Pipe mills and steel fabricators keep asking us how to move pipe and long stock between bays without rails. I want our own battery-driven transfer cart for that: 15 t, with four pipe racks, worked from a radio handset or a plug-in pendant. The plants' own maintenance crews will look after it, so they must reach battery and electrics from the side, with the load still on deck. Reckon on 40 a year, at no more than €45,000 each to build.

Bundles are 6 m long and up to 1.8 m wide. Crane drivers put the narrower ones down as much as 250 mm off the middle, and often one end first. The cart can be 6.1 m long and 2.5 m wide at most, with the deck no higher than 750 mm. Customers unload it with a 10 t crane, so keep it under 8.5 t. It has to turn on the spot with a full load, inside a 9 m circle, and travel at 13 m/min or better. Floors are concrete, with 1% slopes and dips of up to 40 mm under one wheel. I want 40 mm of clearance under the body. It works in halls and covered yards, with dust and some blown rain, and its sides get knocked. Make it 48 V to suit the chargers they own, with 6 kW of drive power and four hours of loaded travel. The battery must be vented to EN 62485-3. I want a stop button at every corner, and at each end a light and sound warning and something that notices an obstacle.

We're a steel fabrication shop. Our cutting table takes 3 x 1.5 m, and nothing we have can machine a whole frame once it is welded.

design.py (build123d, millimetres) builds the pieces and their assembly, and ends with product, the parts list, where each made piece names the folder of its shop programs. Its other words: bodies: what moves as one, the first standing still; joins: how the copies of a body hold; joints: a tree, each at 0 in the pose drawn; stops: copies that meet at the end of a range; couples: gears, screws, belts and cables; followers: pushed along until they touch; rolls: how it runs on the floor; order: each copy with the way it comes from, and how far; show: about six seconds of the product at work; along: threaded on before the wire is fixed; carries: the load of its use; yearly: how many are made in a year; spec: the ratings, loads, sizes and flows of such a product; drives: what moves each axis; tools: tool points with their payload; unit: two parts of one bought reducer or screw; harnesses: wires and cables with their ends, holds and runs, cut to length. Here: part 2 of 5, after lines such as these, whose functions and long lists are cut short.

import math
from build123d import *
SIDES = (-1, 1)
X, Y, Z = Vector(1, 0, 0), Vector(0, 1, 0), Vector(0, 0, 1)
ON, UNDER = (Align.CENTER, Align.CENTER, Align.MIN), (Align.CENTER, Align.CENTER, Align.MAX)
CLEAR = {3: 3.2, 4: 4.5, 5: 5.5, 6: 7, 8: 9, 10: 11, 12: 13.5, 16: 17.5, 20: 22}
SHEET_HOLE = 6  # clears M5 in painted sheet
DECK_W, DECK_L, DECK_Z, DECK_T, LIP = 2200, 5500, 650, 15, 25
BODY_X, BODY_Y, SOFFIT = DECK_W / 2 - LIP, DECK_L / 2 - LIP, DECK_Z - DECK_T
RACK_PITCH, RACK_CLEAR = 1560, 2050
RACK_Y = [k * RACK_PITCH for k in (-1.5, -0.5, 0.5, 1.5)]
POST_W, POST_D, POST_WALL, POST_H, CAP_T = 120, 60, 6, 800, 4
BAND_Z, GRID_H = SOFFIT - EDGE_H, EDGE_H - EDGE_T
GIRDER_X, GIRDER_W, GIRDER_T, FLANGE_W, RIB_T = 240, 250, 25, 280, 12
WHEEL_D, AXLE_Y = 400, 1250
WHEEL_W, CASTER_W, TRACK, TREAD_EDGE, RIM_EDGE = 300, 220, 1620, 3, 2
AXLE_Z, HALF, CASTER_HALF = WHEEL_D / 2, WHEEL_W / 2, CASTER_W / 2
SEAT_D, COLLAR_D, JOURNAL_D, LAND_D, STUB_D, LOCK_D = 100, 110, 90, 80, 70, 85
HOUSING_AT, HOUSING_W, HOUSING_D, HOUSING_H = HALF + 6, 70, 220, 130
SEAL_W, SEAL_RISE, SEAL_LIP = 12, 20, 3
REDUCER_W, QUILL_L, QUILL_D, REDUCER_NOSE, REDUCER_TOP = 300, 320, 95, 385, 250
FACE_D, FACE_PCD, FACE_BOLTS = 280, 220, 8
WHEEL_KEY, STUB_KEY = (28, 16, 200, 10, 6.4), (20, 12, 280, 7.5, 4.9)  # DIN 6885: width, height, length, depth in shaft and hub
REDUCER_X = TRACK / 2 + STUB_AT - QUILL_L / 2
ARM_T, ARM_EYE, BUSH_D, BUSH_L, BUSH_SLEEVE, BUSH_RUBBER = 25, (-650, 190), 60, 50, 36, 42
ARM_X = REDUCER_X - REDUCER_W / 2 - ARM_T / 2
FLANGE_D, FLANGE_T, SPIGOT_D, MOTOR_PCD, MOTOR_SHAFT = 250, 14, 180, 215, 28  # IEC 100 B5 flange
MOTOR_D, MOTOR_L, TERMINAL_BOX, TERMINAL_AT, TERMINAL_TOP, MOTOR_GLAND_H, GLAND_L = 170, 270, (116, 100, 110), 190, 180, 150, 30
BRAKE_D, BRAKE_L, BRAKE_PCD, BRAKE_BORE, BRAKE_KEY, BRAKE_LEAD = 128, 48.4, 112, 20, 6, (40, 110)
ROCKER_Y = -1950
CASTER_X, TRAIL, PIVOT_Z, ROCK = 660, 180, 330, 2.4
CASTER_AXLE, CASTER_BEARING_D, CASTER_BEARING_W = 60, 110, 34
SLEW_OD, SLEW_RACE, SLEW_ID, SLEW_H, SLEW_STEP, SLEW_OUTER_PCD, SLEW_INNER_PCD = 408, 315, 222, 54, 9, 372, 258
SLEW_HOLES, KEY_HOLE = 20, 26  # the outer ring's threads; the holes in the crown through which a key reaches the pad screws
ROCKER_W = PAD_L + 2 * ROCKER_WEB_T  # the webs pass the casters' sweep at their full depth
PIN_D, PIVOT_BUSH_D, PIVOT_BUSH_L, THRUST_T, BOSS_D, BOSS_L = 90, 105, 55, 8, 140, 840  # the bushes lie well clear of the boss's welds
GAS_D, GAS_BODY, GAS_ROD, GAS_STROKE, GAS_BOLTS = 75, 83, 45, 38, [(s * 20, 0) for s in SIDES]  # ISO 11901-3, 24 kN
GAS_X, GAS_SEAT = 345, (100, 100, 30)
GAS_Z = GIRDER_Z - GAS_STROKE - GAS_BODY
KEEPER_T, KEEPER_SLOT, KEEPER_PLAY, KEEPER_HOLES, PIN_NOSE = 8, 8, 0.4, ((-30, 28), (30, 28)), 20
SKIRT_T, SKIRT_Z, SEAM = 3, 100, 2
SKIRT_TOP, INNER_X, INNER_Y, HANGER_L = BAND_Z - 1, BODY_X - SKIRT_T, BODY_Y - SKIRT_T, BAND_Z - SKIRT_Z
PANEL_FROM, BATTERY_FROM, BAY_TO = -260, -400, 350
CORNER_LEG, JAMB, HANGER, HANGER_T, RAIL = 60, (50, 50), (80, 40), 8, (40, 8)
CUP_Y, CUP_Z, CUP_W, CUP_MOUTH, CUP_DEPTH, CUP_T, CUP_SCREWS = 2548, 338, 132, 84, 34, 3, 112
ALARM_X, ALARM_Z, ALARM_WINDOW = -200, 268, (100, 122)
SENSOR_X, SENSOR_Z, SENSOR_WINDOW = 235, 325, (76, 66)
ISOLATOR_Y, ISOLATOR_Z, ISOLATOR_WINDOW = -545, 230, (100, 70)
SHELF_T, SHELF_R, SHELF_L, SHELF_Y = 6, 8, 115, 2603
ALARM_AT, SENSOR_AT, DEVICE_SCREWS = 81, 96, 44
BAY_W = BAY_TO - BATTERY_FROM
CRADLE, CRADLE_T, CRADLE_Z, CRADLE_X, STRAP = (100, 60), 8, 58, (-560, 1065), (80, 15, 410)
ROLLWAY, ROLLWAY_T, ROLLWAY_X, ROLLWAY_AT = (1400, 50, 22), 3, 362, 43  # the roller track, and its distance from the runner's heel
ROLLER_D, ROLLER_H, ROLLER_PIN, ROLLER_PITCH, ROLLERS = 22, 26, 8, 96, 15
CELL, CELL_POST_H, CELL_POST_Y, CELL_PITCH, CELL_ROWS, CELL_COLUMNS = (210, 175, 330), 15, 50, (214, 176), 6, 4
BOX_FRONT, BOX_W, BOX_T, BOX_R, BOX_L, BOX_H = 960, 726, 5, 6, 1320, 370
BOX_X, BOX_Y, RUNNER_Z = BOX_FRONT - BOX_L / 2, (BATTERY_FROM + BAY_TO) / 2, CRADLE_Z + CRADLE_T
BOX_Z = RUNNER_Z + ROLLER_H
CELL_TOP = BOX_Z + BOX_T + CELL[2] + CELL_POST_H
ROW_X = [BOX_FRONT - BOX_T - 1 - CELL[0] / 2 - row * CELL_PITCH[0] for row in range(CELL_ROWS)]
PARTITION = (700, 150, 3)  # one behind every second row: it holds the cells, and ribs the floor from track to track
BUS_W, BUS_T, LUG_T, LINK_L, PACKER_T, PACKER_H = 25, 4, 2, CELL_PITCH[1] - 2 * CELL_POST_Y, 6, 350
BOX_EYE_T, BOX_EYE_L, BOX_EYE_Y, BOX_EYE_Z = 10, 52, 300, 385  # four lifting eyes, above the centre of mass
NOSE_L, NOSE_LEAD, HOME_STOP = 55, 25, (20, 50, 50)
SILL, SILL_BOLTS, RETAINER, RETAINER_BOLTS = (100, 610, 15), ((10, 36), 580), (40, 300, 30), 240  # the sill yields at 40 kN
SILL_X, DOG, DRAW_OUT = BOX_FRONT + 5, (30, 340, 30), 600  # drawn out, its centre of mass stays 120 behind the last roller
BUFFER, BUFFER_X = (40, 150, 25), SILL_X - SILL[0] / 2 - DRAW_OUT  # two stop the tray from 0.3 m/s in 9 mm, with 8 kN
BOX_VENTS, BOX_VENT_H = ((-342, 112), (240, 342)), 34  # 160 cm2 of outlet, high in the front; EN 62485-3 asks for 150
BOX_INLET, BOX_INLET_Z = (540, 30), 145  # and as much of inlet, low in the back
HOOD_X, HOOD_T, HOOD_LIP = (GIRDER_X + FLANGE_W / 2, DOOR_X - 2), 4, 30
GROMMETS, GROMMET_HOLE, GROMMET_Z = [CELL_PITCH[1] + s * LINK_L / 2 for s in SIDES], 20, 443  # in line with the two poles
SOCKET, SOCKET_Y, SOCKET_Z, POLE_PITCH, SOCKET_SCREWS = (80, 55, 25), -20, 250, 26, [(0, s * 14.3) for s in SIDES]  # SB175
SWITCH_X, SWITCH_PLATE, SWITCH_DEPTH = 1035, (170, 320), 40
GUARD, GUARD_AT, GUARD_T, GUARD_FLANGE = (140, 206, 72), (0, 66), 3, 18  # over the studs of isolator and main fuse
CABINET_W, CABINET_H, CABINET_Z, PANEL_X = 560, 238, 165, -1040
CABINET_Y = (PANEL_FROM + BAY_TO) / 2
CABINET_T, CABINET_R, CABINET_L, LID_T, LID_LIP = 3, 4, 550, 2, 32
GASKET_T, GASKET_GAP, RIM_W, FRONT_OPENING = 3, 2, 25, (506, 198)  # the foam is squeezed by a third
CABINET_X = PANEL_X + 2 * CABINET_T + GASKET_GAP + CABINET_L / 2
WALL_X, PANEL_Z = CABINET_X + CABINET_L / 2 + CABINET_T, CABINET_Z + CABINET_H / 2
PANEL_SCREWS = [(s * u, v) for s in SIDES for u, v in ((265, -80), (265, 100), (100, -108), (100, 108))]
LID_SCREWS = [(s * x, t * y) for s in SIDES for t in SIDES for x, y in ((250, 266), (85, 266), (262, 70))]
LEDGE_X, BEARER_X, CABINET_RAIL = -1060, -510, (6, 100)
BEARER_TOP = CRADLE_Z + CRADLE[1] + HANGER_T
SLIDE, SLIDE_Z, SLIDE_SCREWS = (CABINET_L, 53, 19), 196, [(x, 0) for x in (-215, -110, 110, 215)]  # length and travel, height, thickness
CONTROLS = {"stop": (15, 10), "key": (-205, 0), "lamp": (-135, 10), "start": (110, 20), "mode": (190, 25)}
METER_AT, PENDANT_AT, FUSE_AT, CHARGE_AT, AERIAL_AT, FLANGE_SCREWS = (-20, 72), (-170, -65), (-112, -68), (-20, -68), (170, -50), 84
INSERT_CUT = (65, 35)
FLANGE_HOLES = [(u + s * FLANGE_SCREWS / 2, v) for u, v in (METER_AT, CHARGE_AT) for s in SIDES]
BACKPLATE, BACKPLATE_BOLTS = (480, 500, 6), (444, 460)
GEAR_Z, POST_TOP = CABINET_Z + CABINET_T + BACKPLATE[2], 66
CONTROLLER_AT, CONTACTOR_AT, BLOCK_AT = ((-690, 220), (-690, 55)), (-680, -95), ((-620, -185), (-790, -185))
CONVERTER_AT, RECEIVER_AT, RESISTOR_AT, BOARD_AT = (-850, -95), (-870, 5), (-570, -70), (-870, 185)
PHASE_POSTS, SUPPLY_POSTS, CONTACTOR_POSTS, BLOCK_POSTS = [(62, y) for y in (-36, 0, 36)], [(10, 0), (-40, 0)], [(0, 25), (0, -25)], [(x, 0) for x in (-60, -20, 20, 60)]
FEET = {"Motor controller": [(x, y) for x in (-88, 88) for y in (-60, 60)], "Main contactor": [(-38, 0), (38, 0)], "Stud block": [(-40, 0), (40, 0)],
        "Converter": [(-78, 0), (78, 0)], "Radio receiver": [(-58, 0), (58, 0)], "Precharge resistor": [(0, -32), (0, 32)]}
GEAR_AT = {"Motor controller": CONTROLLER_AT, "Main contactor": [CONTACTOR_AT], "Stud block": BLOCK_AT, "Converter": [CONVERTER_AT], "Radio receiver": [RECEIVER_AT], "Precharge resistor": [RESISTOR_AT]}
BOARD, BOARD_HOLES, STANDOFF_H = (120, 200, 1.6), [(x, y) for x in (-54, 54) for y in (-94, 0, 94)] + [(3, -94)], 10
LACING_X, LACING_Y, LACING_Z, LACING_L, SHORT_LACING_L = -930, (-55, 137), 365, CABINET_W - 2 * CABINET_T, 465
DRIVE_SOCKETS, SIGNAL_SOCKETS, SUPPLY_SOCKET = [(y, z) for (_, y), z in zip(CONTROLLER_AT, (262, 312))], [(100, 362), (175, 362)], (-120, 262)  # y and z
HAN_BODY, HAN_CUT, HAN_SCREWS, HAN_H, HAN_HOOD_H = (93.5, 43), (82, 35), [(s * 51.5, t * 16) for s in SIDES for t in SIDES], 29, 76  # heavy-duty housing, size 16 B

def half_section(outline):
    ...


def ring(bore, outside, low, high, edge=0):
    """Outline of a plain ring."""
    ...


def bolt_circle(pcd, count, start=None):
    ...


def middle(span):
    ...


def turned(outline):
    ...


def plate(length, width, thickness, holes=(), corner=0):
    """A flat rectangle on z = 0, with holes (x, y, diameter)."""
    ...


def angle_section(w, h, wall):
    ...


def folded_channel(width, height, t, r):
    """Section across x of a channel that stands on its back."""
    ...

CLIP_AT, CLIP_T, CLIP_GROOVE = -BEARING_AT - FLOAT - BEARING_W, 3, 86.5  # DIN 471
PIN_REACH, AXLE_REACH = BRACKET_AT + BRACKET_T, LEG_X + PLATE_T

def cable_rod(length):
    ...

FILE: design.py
def make_short_lacing_bar():
    return cable_rod(SHORT_LACING_L)


# ---- Battery box and cabinet

def make_cradle_hanger():
    return plate(*STRAP)


def make_cradle_tie():
    return plate(STRAP[0], BAY_W, CRADLE_T)


ROLLER_X, ROLLWAY_SCREWS = [(k - (ROLLERS - 1) / 2) * ROLLER_PITCH for k in range(ROLLERS)], [(k * ROLLER_PITCH, 0) for k in (-6.5, 0.5, 5.5)]
# One runner serves both sides, so it is tapped from both ends.
RUNNER_HOLES = [(u, s * (x - middle(CRADLE_X))) for s in SIDES for u, x in (*[((BAY_W - SILL_BOLTS[1]) / 2, SILL_X + x) for x in SILL_BOLTS[0]], *[(ROLLWAY_AT, ROLLWAY_X + x) for x, _ in ROLLWAY_SCREWS])]


def make_cradle_runner():
    with BuildPart() as runner:
        extrude(angle_section(*CRADLE, CRADLE_T), (CRADLE_X[1] - CRADLE_X[0]) / 2, both=True)
        with Locations(Plane.XZ), Locations(*RUNNER_HOLES):
            Hole(8 / 2, CRADLE_T)
    return runner.part


def plain_angle(length):
    with BuildPart() as angle:
        extrude(angle_section(*JAMB, HANGER_T), length / 2, both=True)
    return angle.part


def make_cabinet_bearer():
    return plain_angle(BAY_W)


def make_bay_ledge():
    return plain_angle(BAY_TO - PANEL_FROM)


CABINET_RAIL_X = (LEDGE_X + HANGER_T, BEARER_X + JAMB[0] - HANGER_T)
CABINET_RAIL_HOLES = [(CABINET_X + x - middle(CABINET_RAIL_X), SLIDE_Z - BEARER_TOP - CABINET_RAIL[1] / 2) for x, _ in SLIDE_SCREWS]


def make_cabinet_rail():
    """It carries a slide; the pair is welded in on a gauge."""
    return plate(CABINET_RAIL_X[1] - CABINET_RAIL_X[0], CABINET_RAIL[1], CABINET_RAIL[0], [(*at, CLEAR[6]) for at in CABINET_RAIL_HOLES])


def make_battery_tray():
    with BuildPart() as tray:
        extrude(folded_channel(BOX_W, BOX_H, BOX_T, BOX_R), BOX_L / 2 - BOX_T, both=True)
    return tray.part


def make_tray_front():
    mid = BOX_Z + BOX_H / 2
    with BuildPart() as front:
        with BuildSketch():
            RectangleRounded(BOX_W, BOX_H, BOX_R + BOX_T)
            for span in BOX_VENTS:  # the charging gas leaves here
                with Locations((middle(span), BOX_H / 2)):
                    RectangleRounded(span[1] - span[0], 2 * BOX_VENT_H, 8, mode=Mode.SUBTRACT)
        extrude(amount=BOX_T)
        with Locations(*[(y, GROMMET_Z - mid) for y in GROMMETS]):
            Hole(GROMMET_HOLE / 2)
        with Locations((SOCKET_Y, SOCKET_Z - mid)), Locations(*SOCKET_SCREWS):
            Hole(5 / 2)
    return front.part


def make_tray_back():
    with BuildPart() as back:
        with BuildSketch():
            RectangleRounded(BOX_W, BOX_H, BOX_R + BOX_T)
            with Locations((0, BOX_INLET_Z - BOX_Z - BOX_H / 2)):
                RectangleRounded(*BOX_INLET, 8, mode=Mode.SUBTRACT)  # air enters here, rises behind the last row and sweeps the cells' tops
        extrude(amount=BOX_T)
    return back.part


def make_tray_partition():
    return plate(*PARTITION)


def make_tray_eye():
    with BuildPart() as eye:
        with BuildSketch() as blank:
            Rectangle(BOX_EYE_L, 64, align=(Align.MIN, Align.CENTER))
            fillet(blank.vertices().group_by(Axis.X)[-1], 22)
            with Locations((BOX_EYE_L / 2, 0)):
                Circle(26 / 2, mode=Mode.SUBTRACT)
        extrude(amount=BOX_EYE_T)
    return eye.part


def make_tray_nose():
    """It leads the tray in between the runners, and meets the home stops."""
    root = BOX_W / 2
    with BuildPart() as nose:
        with BuildSketch() as blank:
            Polygon((0, -root), (NOSE_L, NOSE_LEAD - root), (NOSE_L, root - NOSE_LEAD), (0, root), align=None)
            fillet(blank.vertices().group_by(Axis.X)[-1], 10)
        extrude(amount=BOX_EYE_T)
    return nose.part


def make_tray_dog():
    return plate(*DOG)


def make_tray_buffer():
    return plate(*BUFFER, corner=3)


def make_home_stop():
    return plate(*HOME_STOP)


SILL_HOLES, RETAINER_HOLES = [(x, s * SILL_BOLTS[1] / 2) for s in SIDES for x in SILL_BOLTS[0]], [(0, s * RETAINER_BOLTS / 2) for s in SIDES]
RETAINER_AT = BOX_FRONT + 1 + RETAINER[0] / 2 - SILL_X
SILL_THREADS = [(RETAINER_AT, y) for _, y in RETAINER_HOLES]


def make_bay_sill():
    """The out-stop. It is unbolted only when a roller stand is there to take the tray."""
    return plate(*SILL, [(*at, CLEAR[8]) for at in SILL_HOLES] + [(*at, 8) for at in SILL_THREADS])


def make_tray_retainer():
    return plate(*RETAINER, [(*at, CLEAR[8]) for at in RETAINER_HOLES])


def make_tray_liner():
    """It wedges the cells, and carries the lid."""
    return plate(BOX_L - 2 * BOX_T - 2, PACKER_H, PACKER_T)


LID_SEAL_H = 40


def make_tray_seal():
    """It shuts the gap at the lid's rear edge."""
    return plate(BOX_W - 2 * (BOX_T + PACKER_T) - 1, LID_SEAL_H, PACKER_T)


def make_tray_lid():
    return plate(BOX_L - 2 * BOX_T - 4, BOX_W - 2 * BOX_T - 3, BOX_T, corner=BOX_R)


def make_gas_hood():
    """It shuts the beam grid off from the battery, and leads the charging gas out over the door."""
    with BuildPart() as hood:
        extrude(folded_channel(BAY_W, HOOD_LIP, HOOD_T, HOOD_T), (HOOD_X[1] - HOOD_X[0]) / 2, both=True)
    return hood.part


def make_hood_plate():
    """It carries the hood on between the girders."""
    return plate(2 * GIRDER_X - FLANGE_W, BAY_W, HOOD_T)


def busbar(places, hole):
    with BuildPart() as bar:
        with BuildSketch():
            with Locations((places[-1] / 2, 0)):
                RectangleRounded(places[-1] + BUS_W + 3, BUS_W, 5)
        extrude(amount=BUS_T)
        with Locations(*[(x, 0) for x in places]):
            Hole(hole / 2)
    return bar.part


def make_short_link():
    return busbar((0, LINK_L), CLEAR[10])


PLUS_FROM, FEED_TO, BLOCK_Y = CONTACTOR_AT[1] + CONTACTOR_POSTS[0][1], CONTACTOR_AT[1] + CONTACTOR_POSTS[1][1], BLOCK_AT[0][1]


def make_plus_busbar():
    return busbar((0, *sorted(y - PLUS_FROM for _, y in CONTROLLER_AT)), CLEAR[8])


def make_minus_busbar():
    return busbar((0, *sorted(y - BLOCK_Y for _, y in CONTROLLER_AT)), CLEAR[8])


def make_feed_busbar():
    return busbar((0, FEED_TO - BLOCK_Y), CLEAR[8])


ISOLATOR_SCREWS, ISOLATOR_POSTS = [(-42, 0), (42, 0)], [(20, 0), (-20, 0)]
FUSE_POSTS = [(20, LINK_L), (20, LINK_L + 70)]  # from the isolator's axis
FUSE_SCREWS = [(20 + s * 28, LINK_L + 35) for s in SIDES]
GUARD_SCREWS = [(GUARD_AT[0], GUARD_AT[1] + s * (GUARD[1] + GUARD_FLANGE) / 2) for s in SIDES]


def make_isolator_plate():
    with BuildPart() as carrier:
        with BuildSketch():
            with Locations((0, BAND_Z - ISOLATOR_Z)):
                Rectangle(*SWITCH_PLATE, align=(Align.CENTER, Align.MAX))
            Circle(26, mode=Mode.SUBTRACT)
        extrude(amount=BOX_T)
        with Locations(*ISOLATOR_SCREWS, *FUSE_SCREWS, *GUARD_SCREWS):
            Hole(5 / 2)
    return carrier.part


def make_terminal_guard():
    """The leads leave by its open end."""
    length, width, height = GUARD
    with BuildPart() as guard:
        with BuildSketch(Plane.YZ):
            Rectangle(width + 2 * GUARD_FLANGE, GUARD_T, align=(Align.CENTER, Align.MIN))
            RectangleRounded(width, 2 * height, 2 * GUARD_T)
            split(bisect_by=Plane.ZX)
        extrude(amount=length / 2, both=True)
        with BuildSketch(Plane.YZ.offset(length / 2 - GUARD_T)):
            RectangleRounded(width - 2 * GUARD_T, 2 * (height - GUARD_T), GUARD_T)
        extrude(amount=-length, mode=Mode.SUBTRACT)
        with GridLocations(0, width + GUARD_FLANGE, 1, 2):
            Hole(SHEET_HOLE / 2)
    return guard.part


LID_PLAY = 2  # the lips clear the walls, and their bends the gasket
LID_L, LID_W = CABINET_L + 2 * CABINET_T, CABINET_W + 2 * (LID_T + LID_PLAY)


def make_cabinet_body():
    with BuildPart() as body:
        extrude(folded_channel(CABINET_W, CABINET_H - CABINET_T, CABINET_T, CABINET_R), CABINET_L / 2, both=True)
        with Locations(Plane.XZ), Locations((0, SLIDE_Z - CABINET_Z)), Locations(*SLIDE_SCREWS):
            Hole(CLEAR[6] / 2)
        with Locations(*BACKPLATE_HOLES):
            Hole(CLEAR[6] / 2)
    return body.part


def frame(outside, opening, t, screws, corner=0):
    with BuildPart() as piece:
        add(plate(*outside, t, [(*at, SHEET_HOLE) for at in screws], corner))
        with BuildSketch():
            RectangleRounded(*opening, 3)
        extrude(amount=t, mode=Mode.SUBTRACT)
    return piece.part


def top_frame(t):
    return frame((CABINET_L, CABINET_W), (CABINET_L - 2 * RIM_W, CABINET_W - 2 * RIM_W), t, LID_SCREWS)


def front_frame(t):
    return frame((CABINET_W, CABINET_H), FRONT_OPENING, t, PANEL_SCREWS, CABINET_R + CABINET_T)


def make_cabinet_rim():
    return top_frame(CABINET_T)


def make_lid_gasket():
    return top_frame(GASKET_T)


def make_cabinet_lid():
    with BuildPart() as lid:
        extrude(folded_channel(LID_W, LID_LIP, LID_T, LID_T), LID_L / 2, both=True)
        with Locations(*LID_SCREWS):
            Hole(SHEET_HOLE / 2)
    return lid.part


def make_cabinet_front():
    return front_frame(CABINET_T)


def make_panel_gasket():
    return front_frame(GASKET_T)


def make_cabinet_back():
    with BuildPart() as back:
        with BuildSketch():
            RectangleRounded(CABINET_W, CABINET_H, CABINET_R + CABINET_T)
            with Locations((-CABINET_Y, -PANEL_Z)):
                with Locations(*DRIVE_SOCKETS, SUPPLY_SOCKET):
                    RectangleRounded(*HAN_CUT, 1.5, mode=Mode.SUBTRACT)
                    with Locations(*HAN_SCREWS):
                        Circle(4 / 2, mode=Mode.SUBTRACT)
                with Locations(*SIGNAL_SOCKETS):
                    Circle(25.5 / 2, mode=Mode.SUBTRACT)
        extrude(amount=CABINET_T)
    return back.part


def make_control_panel():
    with BuildPart() as panel:
        with BuildSketch():
            RectangleRounded(CABINET_W, CABINET_H, CABINET_R + CABINET_T)
            with Locations(METER_AT, CHARGE_AT):
                RectangleRounded(*INSERT_CUT, 1.5, mode=Mode.SUBTRACT)
        extrude(amount=CABINET_T)
        with Locations(*CONTROLS.values(), PENDANT_AT, FUSE_AT):
            Hole(22.5 / 2)  # IEC 60947-5-1, 22 mm
        with Locations(*PANEL_SCREWS, *FLANGE_HOLES):
            Hole(SHEET_HOLE / 2)
        with Locations(AERIAL_AT):
            Hole(10.5 / 2)
    return panel.part


GEAR_SCREWS = [(x + u, y + v) for name, places in GEAR_AT.items() for x, y in places for u, v in FEET[name]]
STANDOFFS = [(BOARD_AT[0] + u, BOARD_AT[1] + v) for u, v in BOARD_HOLES]
BACKPLATE_HOLES = [(s * BACKPLATE_BOLTS[0] / 2, t * BACKPLATE_BOLTS[1] / 2) for s in SIDES for t in SIDES]


def make_backplate():
    threads = [(x - CABINET_X, y - CABINET_Y, d) for d, places in ((5, GEAR_SCREWS), (3, STANDOFFS)) for x, y in places]
    return plate(*BACKPLATE, threads + [(x, y, 6) for x, y in BACKPLATE_HOLES], 6)


def make_control_board():
    return plate(*BOARD, [(x, y, CLEAR[3]) for x, y in BOARD_HOLES])


# ---- Bought parts

HEXAGON = {5: (8, 3.5, 4.7), 6: (10, 4, 5.2), 8: (13, 5.3, 6.8), 10: (16, 6.4, 8.4), 16: (24, 10, 14.8), 20: (30, 12.5, 18)}  # across flats, head, nut
CAP_HEAD = {6: (10, 5), 12: (18, 10), 16: (24, 14)}  # diameter, key
BUTTON_HEAD = {3: (5.7, 1.65, 2), 4: (7.6, 2.2, 2.5), 5: (9.5, 2.75, 3), 6: (10.5, 3.3, 4), 8: (14, 4.4, 5)}  # diameter, height, key


def hexagon_bolt(d, length):
    with BuildPart() as bolt:
        with BuildSketch():
            RegularPolygon(HEXAGON[d][0] / 2, 6, major_radius=False)
        extrude(amount=HEXAGON[d][1])
        Cylinder(d / 2, length, align=UNDER)
    return bolt.part


def socket_screw(head, key, d, length):
    with BuildPart() as screw:
        revolve(half_section([(0, -length), (d, -length), (d, 0), *head, (0, head[-1][1])]), Axis.Z)
        with BuildSketch(Plane.XY.offset(head[-1][1])):
            RegularPolygon(key / 2, 6, major_radius=False)
        extrude(amount=-0.55 * head[-1][1], mode=Mode.SUBTRACT)
    return screw.part


def cap_screw(d, length):
    head, key = CAP_HEAD[d]
    return socket_screw([(head, 0), (head, d, d / 10)], key, d, length)


def button_screw(d, length):
    head, height, key = BUTTON_HEAD[d]
    return socket_screw([(head, 0), (head, 0.2 * height), (0.8 * head, 0.65 * height), (1.3 * key, height)], key, d, length)


def nut(d, flats=None, height=None):
    with BuildPart() as piece:
        with BuildSketch():
            RegularPolygon((flats or HEXAGON[d][0]) / 2, 6, major_radius=False)
            Circle(d / 2, mode=Mode.SUBTRACT)
        extrude(amount=height or HEXAGON[d][2])
    return piece.part


def make_lock_nut():
    with BuildPart() as piece:
        add(nut(5))
        revolve(half_section([(5, HEXAGON[5][2]), (7.5, HEXAGON[5][2]), (6.4, 6.2), (5, 6.2)]), Axis.Z)
    return piece.part


LOCK_WASHER = {6: (6.5, 13.5, 2.5), 8: (8.7, 16.6, 2.5), 10: (10.7, 16.6, 2.5), 20: (21.4, 39, 3.4)}  # a wedge-locking pair: bore, outside, thickness


def lock_washer(d):
    bore, outside, t = LOCK_WASHER[d]
    return turned(ring(bore, outside, 0, t))


SPRING_WASHER = {8: (8.4, 18, 2), 10: (10.5, 23, 2.5)}  # DIN 6796, pressed flat: bore, outside, thickness


def spring_washer(d):
    bore, outside, t = SPRING_WASHER[d]
    return turned(ring(bore, outside, 0, t))


def parallel_key(width, height, length, *_):
    with BuildPart() as key:
        with BuildSketch():
            SlotOverall(length, width)
        extrude(amount=height)
        chamfer(key.edges().group_by(Axis.Z)[0] + key.edges().group_by(Axis.Z)[-1], 0.7)
    return key.part


def lip_seal(d, width):
    od = d + SEAL_RISE
    return turned([(d + 5, 0), (od, 0, 0.7), (od, width, 0.7), (od - 5, width), (od - 5, 3), (d + 8, 3), (d + 8, width - 1), (d + 5, width - 1), (d, 0.75 * width), (d, 0.65 * width)])


def roller_outer_ring(bore, od, width):
    race = od - 0.2 * (od - bore)
    return turned([(race - 6, 0), (od, 0, 1.5), (od, width, 1.5), (race - 6, width), (race, width / 2)])


def roller_inner_ring(bore, od, width):
    """The inner ring, with its two rows of rollers drawn as rings."""
    land, race = bore + 0.25 * (od - bore), od - 0.2 * (od - bore) - 0.1
    row = [(land, 0.1 * width), (race - 4.8, 0.1 * width), (race - 0.6, 0.45 * width), (land + 6, 0.45 * width)]
    return turned([(bore, 0, 1.5), (land, 0), *row, *[(d, width - z) for d, z in reversed(row)], (land, width), (bore, width, 1.5)])


def make_locknut():
    with BuildPart() as locknut:
        revolve(half_section([(LOCK_D, 0), (100, 0), (110, 3), (110, 16, 1), (LOCK_D, 16)]), Axis.Z)
        with PolarLocations(55, 4):
            Box(7, 8, 40, mode=Mode.SUBTRACT)
    return locknut.part


def make_circlip():
    with BuildPart() as clip:
        with BuildSketch():
            with Locations((-2, 0)):
                Circle(CLIP_GROOVE / 2 + 6.2)
            with Locations((CLIP_GROOVE / 2 + 4, 0)), GridLocations(0, 16, 1, 2):
                Circle(5.5)
                Circle(1.75, mode=Mode.SUBTRACT)
            Circle(CLIP_GROOVE / 2, mode=Mode.SUBTRACT)
            Rectangle(CLIP_GROOVE, 6, align=(Align.MIN, Align.CENTER), mode=Mode.SUBTRACT)
        extrude(amount=CLIP_T)
    return clip.part


NIPPLE_D, NIPPLE_DEEP, NIPPLE_HEAD = 6, 5.5, 6.5  # DIN 71412: thread, its length, and the bead that the coupler grips
STRAIGHT_NIPPLE, ANGLED_NIPPLE = (7, 3, 0, 3, 0), (9, 12.5, 90, 8, 4.5)  # forms A and C


def grease_nipple(flats, body, angle, rise, foot):
    """The head leans by angle from the thread's axis, which it leaves at the height rise."""
    head = Plane(Location((0, 0, rise), (0, angle, 0)))
    with BuildPart() as nipple:
        Cylinder(NIPPLE_D / 2, NIPPLE_DEEP, align=UNDER)
        chamfer(nipple.edges().group_by(Axis.Z)[0], 0.6)
        with BuildSketch():
            RegularPolygon(flats / 2, 6, major_radius=False, rotation=30)
        extrude(amount=body)
        with BuildSketch(Plane(head.origin, head.x_dir, -Y)):
            Polygon((0, -1), (3, -1), (3, foot), (2.45, foot + 1.4), (2.45, foot + 2.8), (NIPPLE_HEAD / 2, foot + 3.8), (NIPPLE_HEAD / 2, foot + 4.9), (1.6, foot + 7.5), (0, foot + 7.5), align=None)
        revolve(axis=Axis(head.origin, head.z_dir))
        with Locations(head.offset(foot + 7.5)):
            Cylinder(1, 1, mode=Mode.SUBTRACT)
            with Locations((0, 0, -0.9)):
                Sphere(0.9)  # the ball that closes it
        with Locations((0, 0, -NIPPLE_DEEP)):
            Cylinder(1.25, NIPPLE_DEEP + rise, align=ON, mode=Mode.SUBTRACT)
    return nipple.part


def make_torque_bush():
    end, shell = BUSH_L / 2, BUSH_RUBBER / 2
    return turned([(20.5, -end), (BUSH_SLEEVE, -end), (BUSH_SLEEVE, -shell), (BUSH_D + 0.06, -shell, 1), (BUSH_D + 0.06, shell, 1), (BUSH_SLEEVE, shell), (BUSH_SLEEVE, end), (20.5, end)])


SLEW_BALL, SLEW_SINK = 24, 17


def make_slewing_outer_ring():
    with BuildPart() as outer:
        revolve(half_section(ring(SLEW_RACE + 1, SLEW_OD, 0, SLEW_H, 0.5)), Axis.Z)
        with Locations((0, 0, (SLEW_H + SLEW_STEP) / 2)):
            Torus(SLEW_RACE / 2, SLEW_BALL / 2 + 0.1, mode=Mode.SUBTRACT)
        with Locations(*bolt_circle(SLEW_OUTER_PCD, SLEW_HOLES)):
            Hole(16 / 2, 34)
    return outer.part


def make_slewing_inner_ring():
    with BuildPart() as inner:
        revolve(half_section(ring(SLEW_ID, SLEW_RACE - 1, SLEW_STEP, SLEW_STEP + SLEW_H, 0.5)), Axis.Z)
        with Locations((0, 0, (SLEW_H + SLEW_STEP) / 2)):
            Torus(SLEW_RACE / 2, SLEW_BALL / 2)  # the row of balls
        with Locations(Plane((0, 0, SLEW_STEP), X, -Z)), Locations(*bolt_circle(SLEW_INNER_PCD, 8)):
            CounterBoreHole(CLEAR[16] / 2, 13, SLEW_SINK)
    return inner.part


GAS_BASE, GAS_GUIDE, GAS_PISTON, GAS_THREAD = 14, 20, (56, 10), 10


def make_gas_spring_body():
    with BuildPart() as body:
        revolve(half_section([(0, 0), (GAS_D, 0, 1), (GAS_D, GAS_BODY, 1), (GAS_ROD + 0.1, GAS_BODY), (GAS_ROD + 0.1, GAS_BODY - GAS_GUIDE),
                              (GAS_PISTON[0] + 0.1, GAS_BODY - GAS_GUIDE), (GAS_PISTON[0] + 0.1, GAS_BASE), (0, GAS_BASE)]), Axis.Z)
        with Locations(*GAS_BOLTS):
            Hole(8 / 2, GAS_THREAD)
    return body.part


def make_gas_spring_rod():
    (d, t), top, shoulder = GAS_PISTON, GAS_BODY + GAS_STROKE, GAS_BODY - GAS_GUIDE
    return turned([(0, shoulder - t), (d, shoulder - t), (d, shoulder), (GAS_ROD, shoulder), (GAS_ROD, top, 2), (0, top)])


def make_reducer_case():
    """The output axis is x; the motor sits at +y."""
    with BuildPart() as case:
        with BuildSketch(Plane.YZ) as side:
            Polygon((-160, -150), (305, -150), (305, 130), (150, REDUCER_TOP), (-160, REDUCER_TOP), align=None)
            fillet(side.vertices(), 40)
        extrude(amount=REDUCER_W / 2 - 8, both=True)
        Cylinder(FACE_D / 2, REDUCER_W, rotation=(0, 90, 0))
        with Locations(Plane((0, REDUCER_NOSE, 0), X, Y)):
            Cylinder(80, 90, align=UNDER)
            Cylinder(FLANGE_D / 2, 22, align=UNDER)
            Hole(SPIGOT_D / 2, 5)
            Cylinder(25.05, 130, align=UNDER, mode=Mode.SUBTRACT)
            with Locations((0, 0, -75)):
                Cylinder(40.05, 16.1, mode=Mode.SUBTRACT)  # seat of the input bearing
            with Locations(*bolt_circle(MOTOR_PCD, 4)):
                Hole(12 / 2, 22)
        with BuildSketch(Plane.YZ):  # oil room
            add(side.sketch_local)
            offset(amount=-12)
        extrude(amount=REDUCER_W / 2 - 34, both=True, mode=Mode.SUBTRACT)
        Cylinder(QUILL_D / 2 + 0.05, REDUCER_W, rotation=(0, 90, 0), mode=Mode.SUBTRACT)
        with Locations(*[Plane.YZ.offset(s * REDUCER_W / 2) for s in SIDES]), Locations(*bolt_circle(FACE_PCD, FACE_BOLTS)):
            Hole(16 / 2, 30)
        with Locations((120, 0, REDUCER_TOP)):
            Cylinder(11, 12, align=ON)  # breather
    return case.part


def make_reducer_output():
    with BuildPart() as quill:
        revolve(half_section(ring(STUB_D, QUILL_D, -QUILL_L / 2, QUILL_L / 2, 1)), Axis.Z)
        revolve(half_section(ring(QUILL_D - 5, 268, 25, 90, 3)), Axis.Z)
        Box(STUB_D / 2 + STUB_KEY[4], STUB_KEY[0], QUILL_L, align=(Align.MIN, Align.CENTER, Align.CENTER), mode=Mode.SUBTRACT)
    return quill.part


def make_reducer_input():
    with BuildPart() as shaft:
        revolve(half_section([(0, -300), (36, -300), (48, -260), (36, -260), (36, -110), (50, -110), (50, -83), (80, -83), (80, -67), (50, -67), (50, -8), (MOTOR_SHAFT, -8), (MOTOR_SHAFT, -64), (0, -64)]), Axis.Z)
        Box(17.3, 8, 64, align=(Align.MIN, Align.CENTER, Align.MAX), mode=Mode.SUBTRACT)
    return shaft.part

def make_motor_stator():
    """The flange lies on z = 0, the tail at +z, the terminals toward -y."""
    with BuildPart() as stator:
        with BuildSketch(Plane.XY.offset(50)):  # cooling fins, clear of the flange screws
            with Locations(*[Rot(0, 0, quarter + a) for quarter in (0, 90) for a in (-24, -12, 0, 12, 24)]):
                Rectangle(MOTOR_D + 26, 5)
        extrude(amount=MOTOR_L - 70)
        revolve(half_section([(0, -4), (SPIGOT_D - 0.04, -4, 1), (SPIGOT_D - 0.04, 0), (FLANGE_D, 0), (FLANGE_D, FLANGE_T), (MOTOR_D, FLANGE_T), (MOTOR_D, MOTOR_L, 5), (0, MOTOR_L)]), Axis.Z)
        with Locations(Plane((0, -TERMINAL_TOP, TERMINAL_AT), X, -Y)):
            Box(*TERMINAL_BOX, align=UNDER)
            Box(TERMINAL_BOX[0] + 4, TERMINAL_BOX[1] + 4, 8, align=ON)  # the terminal box's sealed cover
            with GridLocations(TERMINAL_BOX[0] - 14, TERMINAL_BOX[1] - 14, 2, 2):
                Cylinder(4.5, 11, align=ON)
        with Locations((0, -MOTOR_GLAND_H, TERMINAL_AT - TERMINAL_BOX[1] / 2)):
            Cylinder(45 / 2, GLAND_L, align=UNDER)  # conduit gland
        with Locations((BRAKE_LEAD[0], -BRAKE_LEAD[1], TERMINAL_AT + TERMINAL_BOX[1] / 2)):
            Cylinder(18 / 2, GLAND_L / 2, align=ON)  # gland of the brake's lead
        revolve(half_section([(0, -4), (30.1, -4), (30.1, 30), (140, 30), (140, 70), (92, 70), (92, 200), (140, 200), (140, MOTOR_L - 28), (30.1, MOTOR_L - 28), (30.1, MOTOR_L), (0, MOTOR_L)]), Axis.Z, mode=Mode.SUBTRACT)
        with Locations(*bolt_circle(MOTOR_PCD, 4)):
            Hole(CLEAR[12] / 2, FLANGE_T)
        with Locations((0, 0, MOTOR_L)), Locations(*bolt_circle(BRAKE_PCD, 3, 90)):
            Hole(6 / 2, 16)
    return stator.part


def make_motor_rotor():
    with BuildPart() as rotor:
        revolve(half_section([(0, -60), (MOTOR_SHAFT - 0.02, -60, 1), (MOTOR_SHAFT - 0.02, 0), (30, 0), (30, 30.1), (40, 30.1), (40, 72), (90, 72), (90, 198), (40, 198), (40, MOTOR_L - 28.1),
                              (30, MOTOR_L - 28.1), (30, MOTOR_L), (BRAKE_BORE - 0.02, MOTOR_L), (BRAKE_BORE - 0.02, MOTOR_L + 35, 1), (0, MOTOR_L + 35)]), Axis.Z)
        for reach, width, z, length in ((MOTOR_SHAFT / 2 + 3, 8, -32, 45), (BRAKE_BORE / 2 + 2.5, BRAKE_KEY, MOTOR_L + 11, 18)):  # its two keys
            with Locations((0, 0, z)):
                Box(reach, width, length, align=(Align.MIN, Align.CENTER, Align.CENTER))
    return rotor.part


def make_brake_body():
    yoke = BRAKE_D / 2 + 8
    with BuildPart() as body:
        revolve(half_section([(35, 9.1), (BRAKE_D - 1, 9.1), (BRAKE_D - 1, 16.3), (BRAKE_D, 16.3), (BRAKE_D, BRAKE_L, 1.5), (35, BRAKE_L)]), Axis.Z)
        with Locations(*bolt_circle(BRAKE_PCD, 3, 90)):
            Cylinder(10 / 2, 12, align=ON)
            Hole(6.4 / 2)
        with BuildSketch(Plane.XY.offset(18)):  # yoke of the hand release, for towing
            Circle(yoke)
            Circle(yoke - 4, mode=Mode.SUBTRACT)
            Rectangle(2 * yoke, yoke, align=(Align.CENTER, Align.MIN), mode=Mode.SUBTRACT)
            with GridLocations(BRAKE_D + 6, 0, 2, 1):
                Rectangle(12, 14)
        extrude(amount=14)
        with Locations(Plane((0, 2 - yoke, 25), X, -Y)):
            Cylinder(5, 60, align=ON)
            with Locations((0, 0, 55)):
                Cylinder(10, 25, align=ON)
    return body.part


def make_brake_disc():
    with BuildPart() as disc:
        revolve(half_section([(BRAKE_BORE, 0.05), (100, 0.05), (100, 9.05), (34, 9.05), (34, 20), (BRAKE_BORE, 20)]), Axis.Z)
        Box(BRAKE_BORE / 2 + 2.8, BRAKE_KEY, 50, align=(Align.MIN, Align.CENTER, Align.CENTER), mode=Mode.SUBTRACT)
    return disc.part


def make_cell():
    with BuildPart() as cell:
        with BuildSketch():
            RectangleRounded(CELL[0], CELL[1], 5)
        extrude(amount=CELL[2])
        fillet(cell.edges().group_by(Axis.Z)[0], 4)
        with Locations((0, 0, CELL[2])):
            Cylinder(18, 20, align=ON)  # relief valve
        with Locations((0, 0, CELL[2] + CELL_POST_H)), GridLocations(0, 2 * CELL_POST_Y, 1, 2):
            Cylinder(13, CELL_POST_H, align=UNDER)
            Hole(10 / 2, 22)
    return cell.part


def flexible_connector(centres, bow):
    """Two eyes on an insulated cable, which lies in a bow between the posts."""
    eyes = [(0, 0), (centres, 0)]
    with BuildPart() as connector:
        with BuildLine(Plane.XY.offset(BUS_T / 2)) as path:
            ThreePointArc(eyes[0], (centres / 2, -bow), eyes[1])
        with BuildSketch(Plane(path.line @ 0, z_dir=path.line % 0)):
            Circle(12 / 2)
        sweep()
        with Locations(*eyes):
            Cylinder(14, 20, mode=Mode.SUBTRACT)
            Cylinder(16, BUS_T, align=ON)
            Hole(CLEAR[10] / 2)
    return connector.part


def make_pack_fuse():
    with BuildPart() as fuse:
        add(make_short_link())
        with Locations((LINK_L / 2, 0, BUS_T / 2)):
            Box(42, 30, 20)
    return fuse.part


def make_roller_track():
    length, width, height = ROLLWAY
    with BuildPart() as track:
        Box(*ROLLWAY, align=ON)
        with Locations((0, 0, ROLLWAY_T)):
            Box(length, width - 2 * ROLLWAY_T, height, align=ON, mode=Mode.SUBTRACT)
        with Locations(*[(x, 0, ROLLER_H - ROLLER_D / 2) for x in ROLLER_X]):
            Cylinder(ROLLER_PIN / 2, width, rotation=(90, 0, 0))
        with Locations(*ROLLWAY_SCREWS):
            Hole(CLEAR[8] / 2)
    return track.part


def make_track_roller():
    half = ROLLWAY[1] / 2 - ROLLWAY_T - 0.2
    return turned(ring(ROLLER_PIN + 0.04, ROLLER_D, -half, half, 0.5))


SLIDE_WALL, SLIDE_NUT, SLIDE_STOP, SLIDE_STOP_GAUGE = 2.5, 7.5, (10, 6, 4), 22  # its steel, the depth of its pressed-in nuts, and the tabs that end its travel


def slide_channel(height, depth):
    """The outer or inner member of a slide, on its back."""
    with BuildPart() as member:
        Box(SLIDE[0], height, depth, align=ON)
        with Locations((0, 0, SLIDE_WALL)):
            Box(SLIDE[0], height - 2 * SLIDE_WALL, depth, align=ON, mode=Mode.SUBTRACT)
        with Locations(*SLIDE_SCREWS):
            Cylinder(6, SLIDE_NUT, align=ON)
            Hole(6 / 2)
    return member.part


def make_slide_outer():
    return slide_channel(SLIDE[1], SLIDE[2] - 3)


def make_slide_middle():
    height, web = SLIDE[1] - 2 * SLIDE_WALL - 0.2, 3
    with BuildPart() as member:
        with BuildSketch(Plane.YZ), Locations((0, SLIDE[2] / 2)):
            Rectangle(height, web)
            with GridLocations(height - 6, 0, 2, 1):
                Rectangle(6, SLIDE[2] - 2 * SLIDE_WALL - 0.2)
        extrude(amount=SLIDE[0] / 2, both=True)
        with Locations((-1.5 * SLIDE_STOP[0], 0, (SLIDE[2] + web) / 2)), GridLocations(0, SLIDE_STOP_GAUGE, 1, 2):
            Box(*SLIDE_STOP, align=ON)
    return member.part


def make_slide_inner():
    with BuildPart() as member:
        add(slide_channel(SLIDE[1] - 2 * SLIDE_WALL - 12.4, 7.9))
        with Locations((SLIDE[0] / 2, 0, 2)):
            Box(40, 18, 5, align=ON)  # the lever that frees its lock, shut and drawn out
        with Locations(((SLIDE_STOP[0] - SLIDE[0]) / 2, 0, SLIDE_WALL)), GridLocations(0, SLIDE_STOP_GAUGE, 1, 2):
            Box(*SLIDE_STOP, align=ON)
    return member.part


def make_grommet():
    flange, bore = GROMMET_HOLE + 3, 11.6  # it grips a lead of 50 mm2
    return turned([(bore, -2), (flange, -2, 1), (flange, 0), (GROMMET_HOLE, 0), (GROMMET_HOLE, BOX_T), (flange + 3, BOX_T), (flange + 3, BOX_T + 3, 1), (bore, BOX_T + 3)])


def make_battery_socket():
    with BuildPart() as socket:
        Box(*SOCKET, align=ON)
        fillet(socket.edges().filter_by(Axis.X), 3)
        with Locations((-SOCKET[0] / 2, 0, SOCKET[2] / 2)), GridLocations(0, POLE_PITCH, 1, 2):
            Box(44, POLE_PITCH - 3, SOCKET[2] - 6, mode=Mode.SUBTRACT)
        with Locations(*SOCKET_SCREWS):
            Hole(CLEAR[5] / 2)
    return socket.part


def unit(base, case, height, feet, posts=(), sockets=(), stud=8, top=POST_TOP):
    """A cased electric unit on a 5 mm base, with stud terminals and sockets (x, y, length, width) on top."""
    with BuildPart() as piece:
        with BuildSketch():
            RectangleRounded(*base, 4)
        extrude(amount=5)
        Box(*case, height, align=ON)
        chamfer(piece.edges().group_by(Axis.Z)[-1], 2)
        with Locations(*feet):
            Hole(CLEAR[5] / 2)
        for post in posts:
            with Locations(post):
                Cylinder(stud / 2 + 6, top, align=ON)
                Cylinder(stud / 2, top + stud + 8, align=ON)
        for x, y, length, width in sockets:
            with Locations((x, y, height)):
                Box(length, width, 6, align=ON)
    return piece.part


HALL_SOCKET, BUS_SOCKET, COIL_SOCKET = (40, 56, 12, 16), (-66, 40, 12, 12), (17, 0, 10, 12)
CONVERTER_SOCKETS, RECEIVER_SOCKETS = [(-50, s * 25, 16, 16) for s in SIDES], [(20, 15, 24, 12), (-35, -15, 9, 9)]
CONTROLLER_H, CONTACTOR_H, CONVERTER_H, RECEIVER_H, RESISTOR_H = 56, 56, 42, 36, 32


def make_motor_controller():
    return unit((190, 150), (160, 146), CONTROLLER_H, FEET["Motor controller"], PHASE_POSTS + SUPPLY_POSTS, [HALL_SOCKET, BUS_SOCKET])


def make_main_contactor():
    return unit((92, 50), (56, 90), CONTACTOR_H, FEET["Main contactor"], CONTACTOR_POSTS, [COIL_SOCKET])


def make_stud_block():
    with BuildPart() as block:
        Box(148, 30, POST_TOP, align=ON)
        with Locations((0, 0, POST_TOP)):
            with Locations(*FEET["Stud block"]):
                CounterBoreHole(CLEAR[5] / 2, 7, POST_TOP - 5)
            with Locations(*BLOCK_POSTS):
                Cylinder(8 / 2, 16, align=ON)
    return block.part


def make_converter():
    return unit((170, 100), (140, 96), CONVERTER_H, FEET["Converter"], sockets=CONVERTER_SOCKETS)


def make_radio_receiver():
    return unit((130, 70), (100, 66), RECEIVER_H, FEET["Radio receiver"], sockets=RECEIVER_SOCKETS)


def make_precharge_resistor():
    return unit((26, 78), (22, 48), RESISTOR_H, FEET["Precharge resistor"])


def make_main_fuse():
    return unit((72, 40), (36, 100), SWITCH_DEPTH - 6, [(s * 28, 0) for s in SIDES], [(0, s * 35) for s in SIDES], stud=10, top=SWITCH_DEPTH)


def make_isolator_body():
    with BuildPart() as body:
        add(unit((98, 60), (68, 58), SWITCH_DEPTH - 6, ISOLATOR_SCREWS, ISOLATOR_POSTS, stud=10, top=SWITCH_DEPTH))
        Cylinder(25, 12, align=UNDER)
    return body.part


def make_isolator_knob():
    with BuildPart() as knob:
        Cylinder(23, 6, align=ON)
        with BuildSketch():
            SlotOverall(44, 14)
        extrude(amount=26)
    return knob.part


SOCKET_DEEP, SIGNAL_OUT = 14, 20  # of the sockets in the back wall, behind and before its outer face
HOOD_EXIT = (HAN_BODY[0] / 2 + GLAND_L, 0, 45)


def make_drive_socket():
    with BuildPart() as socket:
        with BuildSketch():
            RectangleRounded(113, HAN_BODY[1], 4)
        extrude(amount=4)
        with BuildSketch():
            RectangleRounded(*HAN_BODY, 5)
        extrude(amount=HAN_H)
        Box(HAN_CUT[0] - 2, HAN_CUT[1] - 1, SOCKET_DEEP, align=UNDER)
        with Locations(*HAN_SCREWS):
            Hole(CLEAR[4] / 2)
    return socket.part


def make_drive_plug():
    """The side-entry hood with its gland; the levers that latch it are not drawn"""
    with BuildPart() as hood:
        with BuildSketch():
            RectangleRounded(*HAN_BODY, 5)
        extrude(amount=HAN_HOOD_H)
        fillet(hood.edges().group_by(Axis.Z)[-1], 2)
        with Locations(Plane(HOOD_EXIT, Y, X)):
            Cylinder(19, HOOD_EXIT[0], align=UNDER)
    return hood.part


def make_signal_socket():
    return turned([(0, -SOCKET_DEEP), (25, -SOCKET_DEEP), (25, 0), (32, 0), (32, 4), (23, 4), (23, SIGNAL_OUT, 1), (19, SIGNAL_OUT), (19, 8), (16, 8), (16, SIGNAL_OUT - 1), (0, SIGNAL_OUT - 1)])


def make_standoff():
    with BuildPart() as standoff:
        with BuildSketch():
            RegularPolygon(5.5 / 2, 6, major_radius=False)
        extrude(amount=STANDOFF_H)
        Cylinder(3 / 2, 5, align=UNDER)
        with Locations((0, 0, STANDOFF_H)):
            Hole(3 / 2, 7)
    return standoff.part


# 22 mm panel devices: the collar seats on z = 0, nut and contacts lie behind the panel.
EMERGENCY_STOP_D = 22  # threaded body in the hole
EMERGENCY_STOP_COLLAR = 29.5  # collar diameter
EMERGENCY_STOP_COLLAR_H = 11  # collar height
EMERGENCY_STOP_HEAD = 40  # mushroom head diameter
EMERGENCY_STOP_HEAD_H = 19  # head height
EMERGENCY_STOP_RISE = 39  # head's top above the panel
EMERGENCY_STOP_TRAVEL = 5  # travel to the latch
EMERGENCY_STOP_PANEL = 2  # panel thickness that it is drawn for
EMERGENCY_STOP_MAX_PANEL = 5  # thickest panel
EMERGENCY_STOP_NUT = 29  # fixing ring diameter
EMERGENCY_STOP_NUT_H = 6  # fixing ring height
EMERGENCY_STOP_DEEP = 47  # depth behind the panel's front
EMERGENCY_STOP_BLOCK_W = 10  # width of one contact block
EMERGENCY_STOP_BLOCK_L = 38  # length of the contact blocks
EMERGENCY_STOP_BLOCKS = 2  # contact blocks side by side
EMERGENCY_STOP_SCREW = 5.5  # head of a terminal screw, turned from behind


def make_emergency_stop_body():
    with BuildPart() as body:
        Cylinder(EMERGENCY_STOP_COLLAR / 2, EMERGENCY_STOP_COLLAR_H, align=(Align.CENTER, Align.CENTER, Align.MIN))
        fillet(body.edges().group_by(Axis.Z)[-1], 1.2)
        Cylinder(EMERGENCY_STOP_D / 2, EMERGENCY_STOP_MAX_PANEL + EMERGENCY_STOP_NUT_H + 2, rotation=(180, 0, 0), align=(Align.CENTER, Align.CENTER, Align.MIN))
        with Locations((0, 0, EMERGENCY_STOP_COLLAR_H)):
            Cylinder(0.41 * EMERGENCY_STOP_D + 0.15, 2 * EMERGENCY_STOP_TRAVEL + 2, mode=Mode.SUBTRACT)  # the head's stem slides here
    return body.part


def make_emergency_stop_head():
    with BuildPart() as head:
        with Locations((0, 0, EMERGENCY_STOP_RISE - EMERGENCY_STOP_HEAD_H / 2)):
            Cylinder(EMERGENCY_STOP_HEAD / 2, EMERGENCY_STOP_HEAD_H)
        fillet(head.edges().group_by(Axis.Z)[-1], 0.5 * EMERGENCY_STOP_HEAD_H)
        fillet(head.edges().group_by(Axis.Z)[0], 1.5)
        with Locations((0, 0, EMERGENCY_STOP_COLLAR_H - 0.8)):
            Cylinder(0.41 * EMERGENCY_STOP_D, EMERGENCY_STOP_RISE - EMERGENCY_STOP_COLLAR_H - 2, align=(Align.CENTER, Align.CENTER, Align.MIN))
        with BuildSketch(Plane.XY.offset(EMERGENCY_STOP_RISE)):  # arrows that show the way to turn
            for a in (0, 120, 240):
                SlotArc(CenterArc((0, 0), 0.19 * EMERGENCY_STOP_HEAD, a, 60), 0.035 * EMERGENCY_STOP_HEAD)
                with Locations(Location((0.19 * EMERGENCY_STOP_HEAD * math.cos(math.radians(a)), 0.19 * EMERGENCY_STOP_HEAD * math.sin(math.radians(a)), 0), (0, 0, a + 30))):
                    RegularPolygon(0.07 * EMERGENCY_STOP_HEAD, 3)
        extrude(amount=-0.7, mode=Mode.SUBTRACT)
    return head.part


def make_emergency_stop_nut():
    with BuildPart() as nut:
        with Locations((0, 0, -EMERGENCY_STOP_PANEL - EMERGENCY_STOP_NUT_H / 2)):
            Cylinder(EMERGENCY_STOP_NUT / 2, EMERGENCY_STOP_NUT_H)
            with PolarLocations(EMERGENCY_STOP_NUT / 2, 12):
                Cylinder(0.05 * EMERGENCY_STOP_NUT, EMERGENCY_STOP_NUT_H, mode=Mode.SUBTRACT)
            Cylinder(EMERGENCY_STOP_D / 2, EMERGENCY_STOP_NUT_H, mode=Mode.SUBTRACT)
    return nut.part


def make_emergency_stop_contacts():
    top = -EMERGENCY_STOP_MAX_PANEL - EMERGENCY_STOP_NUT_H - 2
    with BuildPart() as contacts:
        with Locations((0, 0, top - 3)):
            Box(EMERGENCY_STOP_COLLAR, EMERGENCY_STOP_COLLAR, 6)  # coupling on the body's end
        fillet(contacts.edges().filter_by(Axis.Z), 2)
        with Locations((0, 0, (top - 6 - EMERGENCY_STOP_DEEP) / 2)):
            with GridLocations(EMERGENCY_STOP_BLOCK_W, 0, EMERGENCY_STOP_BLOCKS, 1):
                Box(EMERGENCY_STOP_BLOCK_W - 0.3, EMERGENCY_STOP_BLOCK_L, EMERGENCY_STOP_DEEP + top - 6)
        with GridLocations(EMERGENCY_STOP_BLOCK_W, EMERGENCY_STOP_BLOCK_L, EMERGENCY_STOP_BLOCKS, 2):
            with Locations((0, 0, 8 - EMERGENCY_STOP_DEEP)):
                Box(4.5, 12, 4.5, mode=Mode.SUBTRACT)  # the wire goes in at the block's end
        with GridLocations(EMERGENCY_STOP_BLOCK_W, EMERGENCY_STOP_BLOCK_L - 10, EMERGENCY_STOP_BLOCKS, 2):
            with Locations((0, 0, -EMERGENCY_STOP_DEEP)):
                Cylinder(EMERGENCY_STOP_SCREW / 2 + 0.5, 6, mode=Mode.SUBTRACT)
            with Locations((0, 0, 2.2 - EMERGENCY_STOP_DEEP)):
                Cylinder(EMERGENCY_STOP_SCREW / 2, 2.4)  # terminal screw, sunk
            with Locations((0, 0, 1 - EMERGENCY_STOP_DEEP)):
                Box(EMERGENCY_STOP_SCREW, 1, 1.6, mode=Mode.SUBTRACT)
    return contacts.part


COLLAR_H, BARREL_L = EMERGENCY_STOP_COLLAR_H, EMERGENCY_STOP_MAX_PANEL + EMERGENCY_STOP_NUT_H + 2


def operator_cap(height, grip=None):
    """A button or lens; with a grip (width, length, height) a handle or key."""
    with BuildPart() as cap:
        revolve(half_section([(0, 5), (18.2, 5), (18.2, COLLAR_H), (23, COLLAR_H), (23, height, 1), (0, height)]), Axis.Z)
        if grip:
            with BuildSketch(Plane.XY.offset(height)):
                SlotOverall(grip[1], grip[0], rotation=135)
            extrude(amount=grip[2])
    return cap.part


PENDANT_DEEP, AERIAL_DEEP, FUSE_DEEP = 22, 16, 45


def make_control_fuse():
    return turned([(0, -FUSE_DEEP), (19, -FUSE_DEEP), (19, -BARREL_L), (22, -BARREL_L), (22, 0), (28, 0), (28, 4), (21, 4), (20, 16, 1.5), (0, 16)])


def make_pendant_socket():
    return turned([(0, -PENDANT_DEEP), (22, -PENDANT_DEEP), (22, 0), (30, 0), (30, 3), (24, 3), (24, 16, 1), (19, 16), (19, 5), (0, 5)])


def make_bridging_plug():
    """It closes both stop channels while no pendant is plugged in."""
    return turned([(0, 6), (18.6, 6), (18.6, 16), (24, 16), (24, 5), (28, 5), (28, 20, 1.5), (0, 20)])


def make_aerial():
    return turned([(0, -AERIAL_DEEP), (10, -AERIAL_DEEP), (10, 0), (22, 0), (20, 8), (12, 10), (10, 32, 3), (0, 32)])


def flanged_insert(depth, front, recess):
    """A meter or socket for a 65 x 35 cut-out."""
    with BuildPart() as insert:
        with BuildSketch():
            RectangleRounded(FLANGE_SCREWS + 14, 42, 8)
        extrude(amount=3)
        Box(66, 38, front, align=ON)
        Box(63, 33, depth, align=UNDER)
        with Locations((0, 0, front)):
            Box(56, 27, recess, align=UNDER, mode=Mode.SUBTRACT)
        with GridLocations(FLANGE_SCREWS, 0, 2, 1):
            Hole(CLEAR[5] / 2)
    return insert.part


METER_DEEP, CHARGE_DEEP, ALARM_BASE, SENSOR_BASE, M12_STUB = 28, 36, (86, 86, 36), (66, 52, 24), 10


def device_base(size):
    with BuildPart() as base:
        with BuildSketch():
            RectangleRounded(size[0], size[1], 8)
        extrude(amount=size[2])
        chamfer(base.edges().group_by(Axis.Z)[-1], 2)
        with GridLocations(DEVICE_SCREWS, 0, 2, 1):
            Hole(5 / 2, 10)
        with Locations(Plane((-size[0] / 2, 0, size[2] / 2), Y, -X)):
            Cylinder(12 / 2, M12_STUB, align=ON)  # M12 socket, IEC 61076-2-101
    return base.part


def make_alarm_lens():
    with BuildPart() as lens:
        Cone(36, 33, 48, align=ON)
        fillet(lens.edges().group_by(Axis.Z)[-1], 10)
        Cylinder(28, 40, align=ON, mode=Mode.SUBTRACT)
    return lens.part


def make_sensor_lens():
    with BuildPart() as lens:
        Box(44, 40, 26, align=ON)
        with Locations(Plane((0, 20, 13), X, Y)), GridLocations(20, 0, 2, 1):
            Cylinder(8, 3, align=ON)
    return lens.part


# ---- Where the copies stand

def put(x, y, z, up=Z, along=None):
    """The place whose own z points along up, and whose own x along along."""
    return Plane((x, y, z), along or (Y if up.X else X), up).location


def within(places, *inner):
    return [place * at for place in places for at in inner]


def spots(points, z=0, up=Z):
    return [put(x, y, z, up) for x, y in points]


def across(x, y, z, t, s=1):
    """An upright plate of thickness t across the cart, centred on y, with its own x toward side s."""
    return put(x, y + s * t / 2, z, -s * Y, s * X)


def lengthwise(x, y, z, t):
    return put(x - t / 2, y, z, X, Y)


ENDS = [Rot(0, 0, 0), Rot(0, 0, 180)]  # front, rear
AXLES = [put(s * TRACK / 2, AXLE_Y, AXLE_Z, s * X, Z) for s in SIDES]  # z outward, keys on top
HOUSINGS = [put(s * (TRACK / 2 + t * HOUSING_AT), AXLE_Y, AXLE_Z, s * t * X, s * t * Y) for s in SIDES for t in SIDES]  # inner, outer
REDUCERS = [Pos(s * REDUCER_X, AXLE_Y, AXLE_Z) for s in SIDES]
MOTORS = within(REDUCERS, put(0, REDUCER_NOSE, 0, Y))
EYES = [put(s * ARM_X, AXLE_Y + ARM_EYE[0], AXLE_Z + ARM_EYE[1], -s * X) for s in SIDES]
PIVOT = put(0, ROCKER_Y, PIVOT_Z, -Y)
FORKS = [Pos(s * CASTER_X, ROCKER_Y, 0) for s in SIDES]
CASTERS = within(FORKS, put(0, TRAIL, AXLE_Z, X))
GAS_SPRINGS = [Pos(s * GAS_X, ROCKER_Y + t * (ROCKER_W + GAS_SEAT[1]) / 2, GAS_Z) for t in SIDES for s in SIDES]
KEEPERS = [*within(CASTERS, Pos(0, CASTER_AXLE / 2 - KEEPER_SLOT, AXLE_REACH)), PIVOT * Pos(0, PIN_D / 2 - KEEPER_SLOT, PIN_REACH)]
POSTS = [put(s * (RACK_CLEAR + POST_D) / 2, y, DECK_Z, Z, -s * X) for y in RACK_Y for s in SIDES]
SIDE_SKIRTS = [lengthwise(s * (BODY_X - SKIRT_T / 2), 0, 0, SKIRT_T) for s in SIDES]
END_SKIRTS = within(ENDS, put(0, -INNER_Y, 0, -Y))
CUPS = [put(s * BODY_X, t * CUP_Y, CUP_Z, s * X, s * Y) for t in SIDES for s in SIDES]
ALARM_SHELVES, SENSOR_SHELVES = [within(ENDS, put(x, -SHELF_Y, z - SHELF_T, Z, -X)) for x, z in ((ALARM_X, ALARM_Z), (SENSOR_X, SENSOR_Z))]
ALARMS, SENSORS = within(ALARM_SHELVES, Pos(0, ALARM_AT, SHELF_T)), within(SENSOR_SHELVES, Pos(0, SENSOR_AT, SHELF_T))
PANEL = put(PANEL_X, CABINET_Y, PANEL_Z, -X, -Y)
ON_PANEL = {name: [PANEL * Pos(*at)] for name, at in CONTROLS.items()}
STOPS = within(CUPS, Pos(0, 0, CUP_T - CUP_DEPTH)) + ON_PANEL["stop"]
RING_NUT = Pos(0, 0, EMERGENCY_STOP_PANEL - CABINET_T)
SWITCH = put(SWITCH_X, ISOLATOR_Y, ISOLATOR_Z, X)
HANGER_Z, TERMINAL_Z = SKIRT_Z + HANGER_L / 2, GEAR_Z + POST_TOP
SKIRTS_OF = {-1: ("Front skirt", "Rear skirt", "Axle skirt", "Panel skirt"), 1: ("Front skirt", "Rear skirt", "Axle skirt", "Isolator skirt")}

# The cells lie in series, back along one column and forward in a snake, so that both ends are in the front row; POLES runs from the pack's minus to its plus.
STRING = [(row, CELL_COLUMNS - 1, (-1) ** row) for row in range(CELL_ROWS)] + [(row, k, (-1) ** row) for row in reversed(range(CELL_ROWS)) for k in range(CELL_COLUMNS - 1)[::(-1) ** row]]
CELLS = [(ROW_X[row], BOX_Y + (k - (CELL_COLUMNS - 1) / 2) * CELL_PITCH[1], way) for row, k, way in STRING]
POLES = [Vector(x, y + s * way * CELL_POST_Y, CELL_TOP) for x, y, way in CELLS for s in SIDES]
*LINKS, (PACK_FUSE, _) = [(put(*a, Z, (b - a).normalized()), a.X == b.X) for a, b in zip(POLES[1::2], POLES[2::2])]
BATTERY_SOCKET = put(BOX_FRONT, BOX_Y + SOCKET_Y, SOCKET_Z, X)
ROLLWAYS, SILL_AT = [Pos(ROLLWAY_X, BOX_Y + s * (BAY_W / 2 - ROLLWAY_AT), RUNNER_Z) for s in SIDES], Pos(SILL_X, BOX_Y, RUNNER_Z)
DRIVE_WALL, SIGNAL_WALL, SUPPLY_WALL = [[put(WALL_X, y, z, X, way) for y, z in places] for places, way in ((DRIVE_SOCKETS, Y), (SIGNAL_SOCKETS, Y), ([SUPPLY_SOCKET], -Y))]
SLIDES = [put(CABINET_X, CABINET_Y + s * (CABINET_W / 2 + SLIDE[2]), SLIDE_Z, -s * Y) for s in SIDES]
SLIDE_INNERS, CABINET_TOP = within(SLIDES, put(0, 0, SLIDE[2], -Z, -X)), Pos(CABINET_X, CABINET_Y, CABINET_Z + CABINET_H)


def locked(seats, d):
    """The places of bolts on the lock washers that lie on these seats."""
    return within(seats, Pos(0, 0, LOCK_WASHER[d][2]))


def sprung(seats, d):
    """The places of bolts or nuts on the spring washers that lie on these seats."""
    return within(seats, Pos(0, 0, SPRING_WASHER[d][2]))
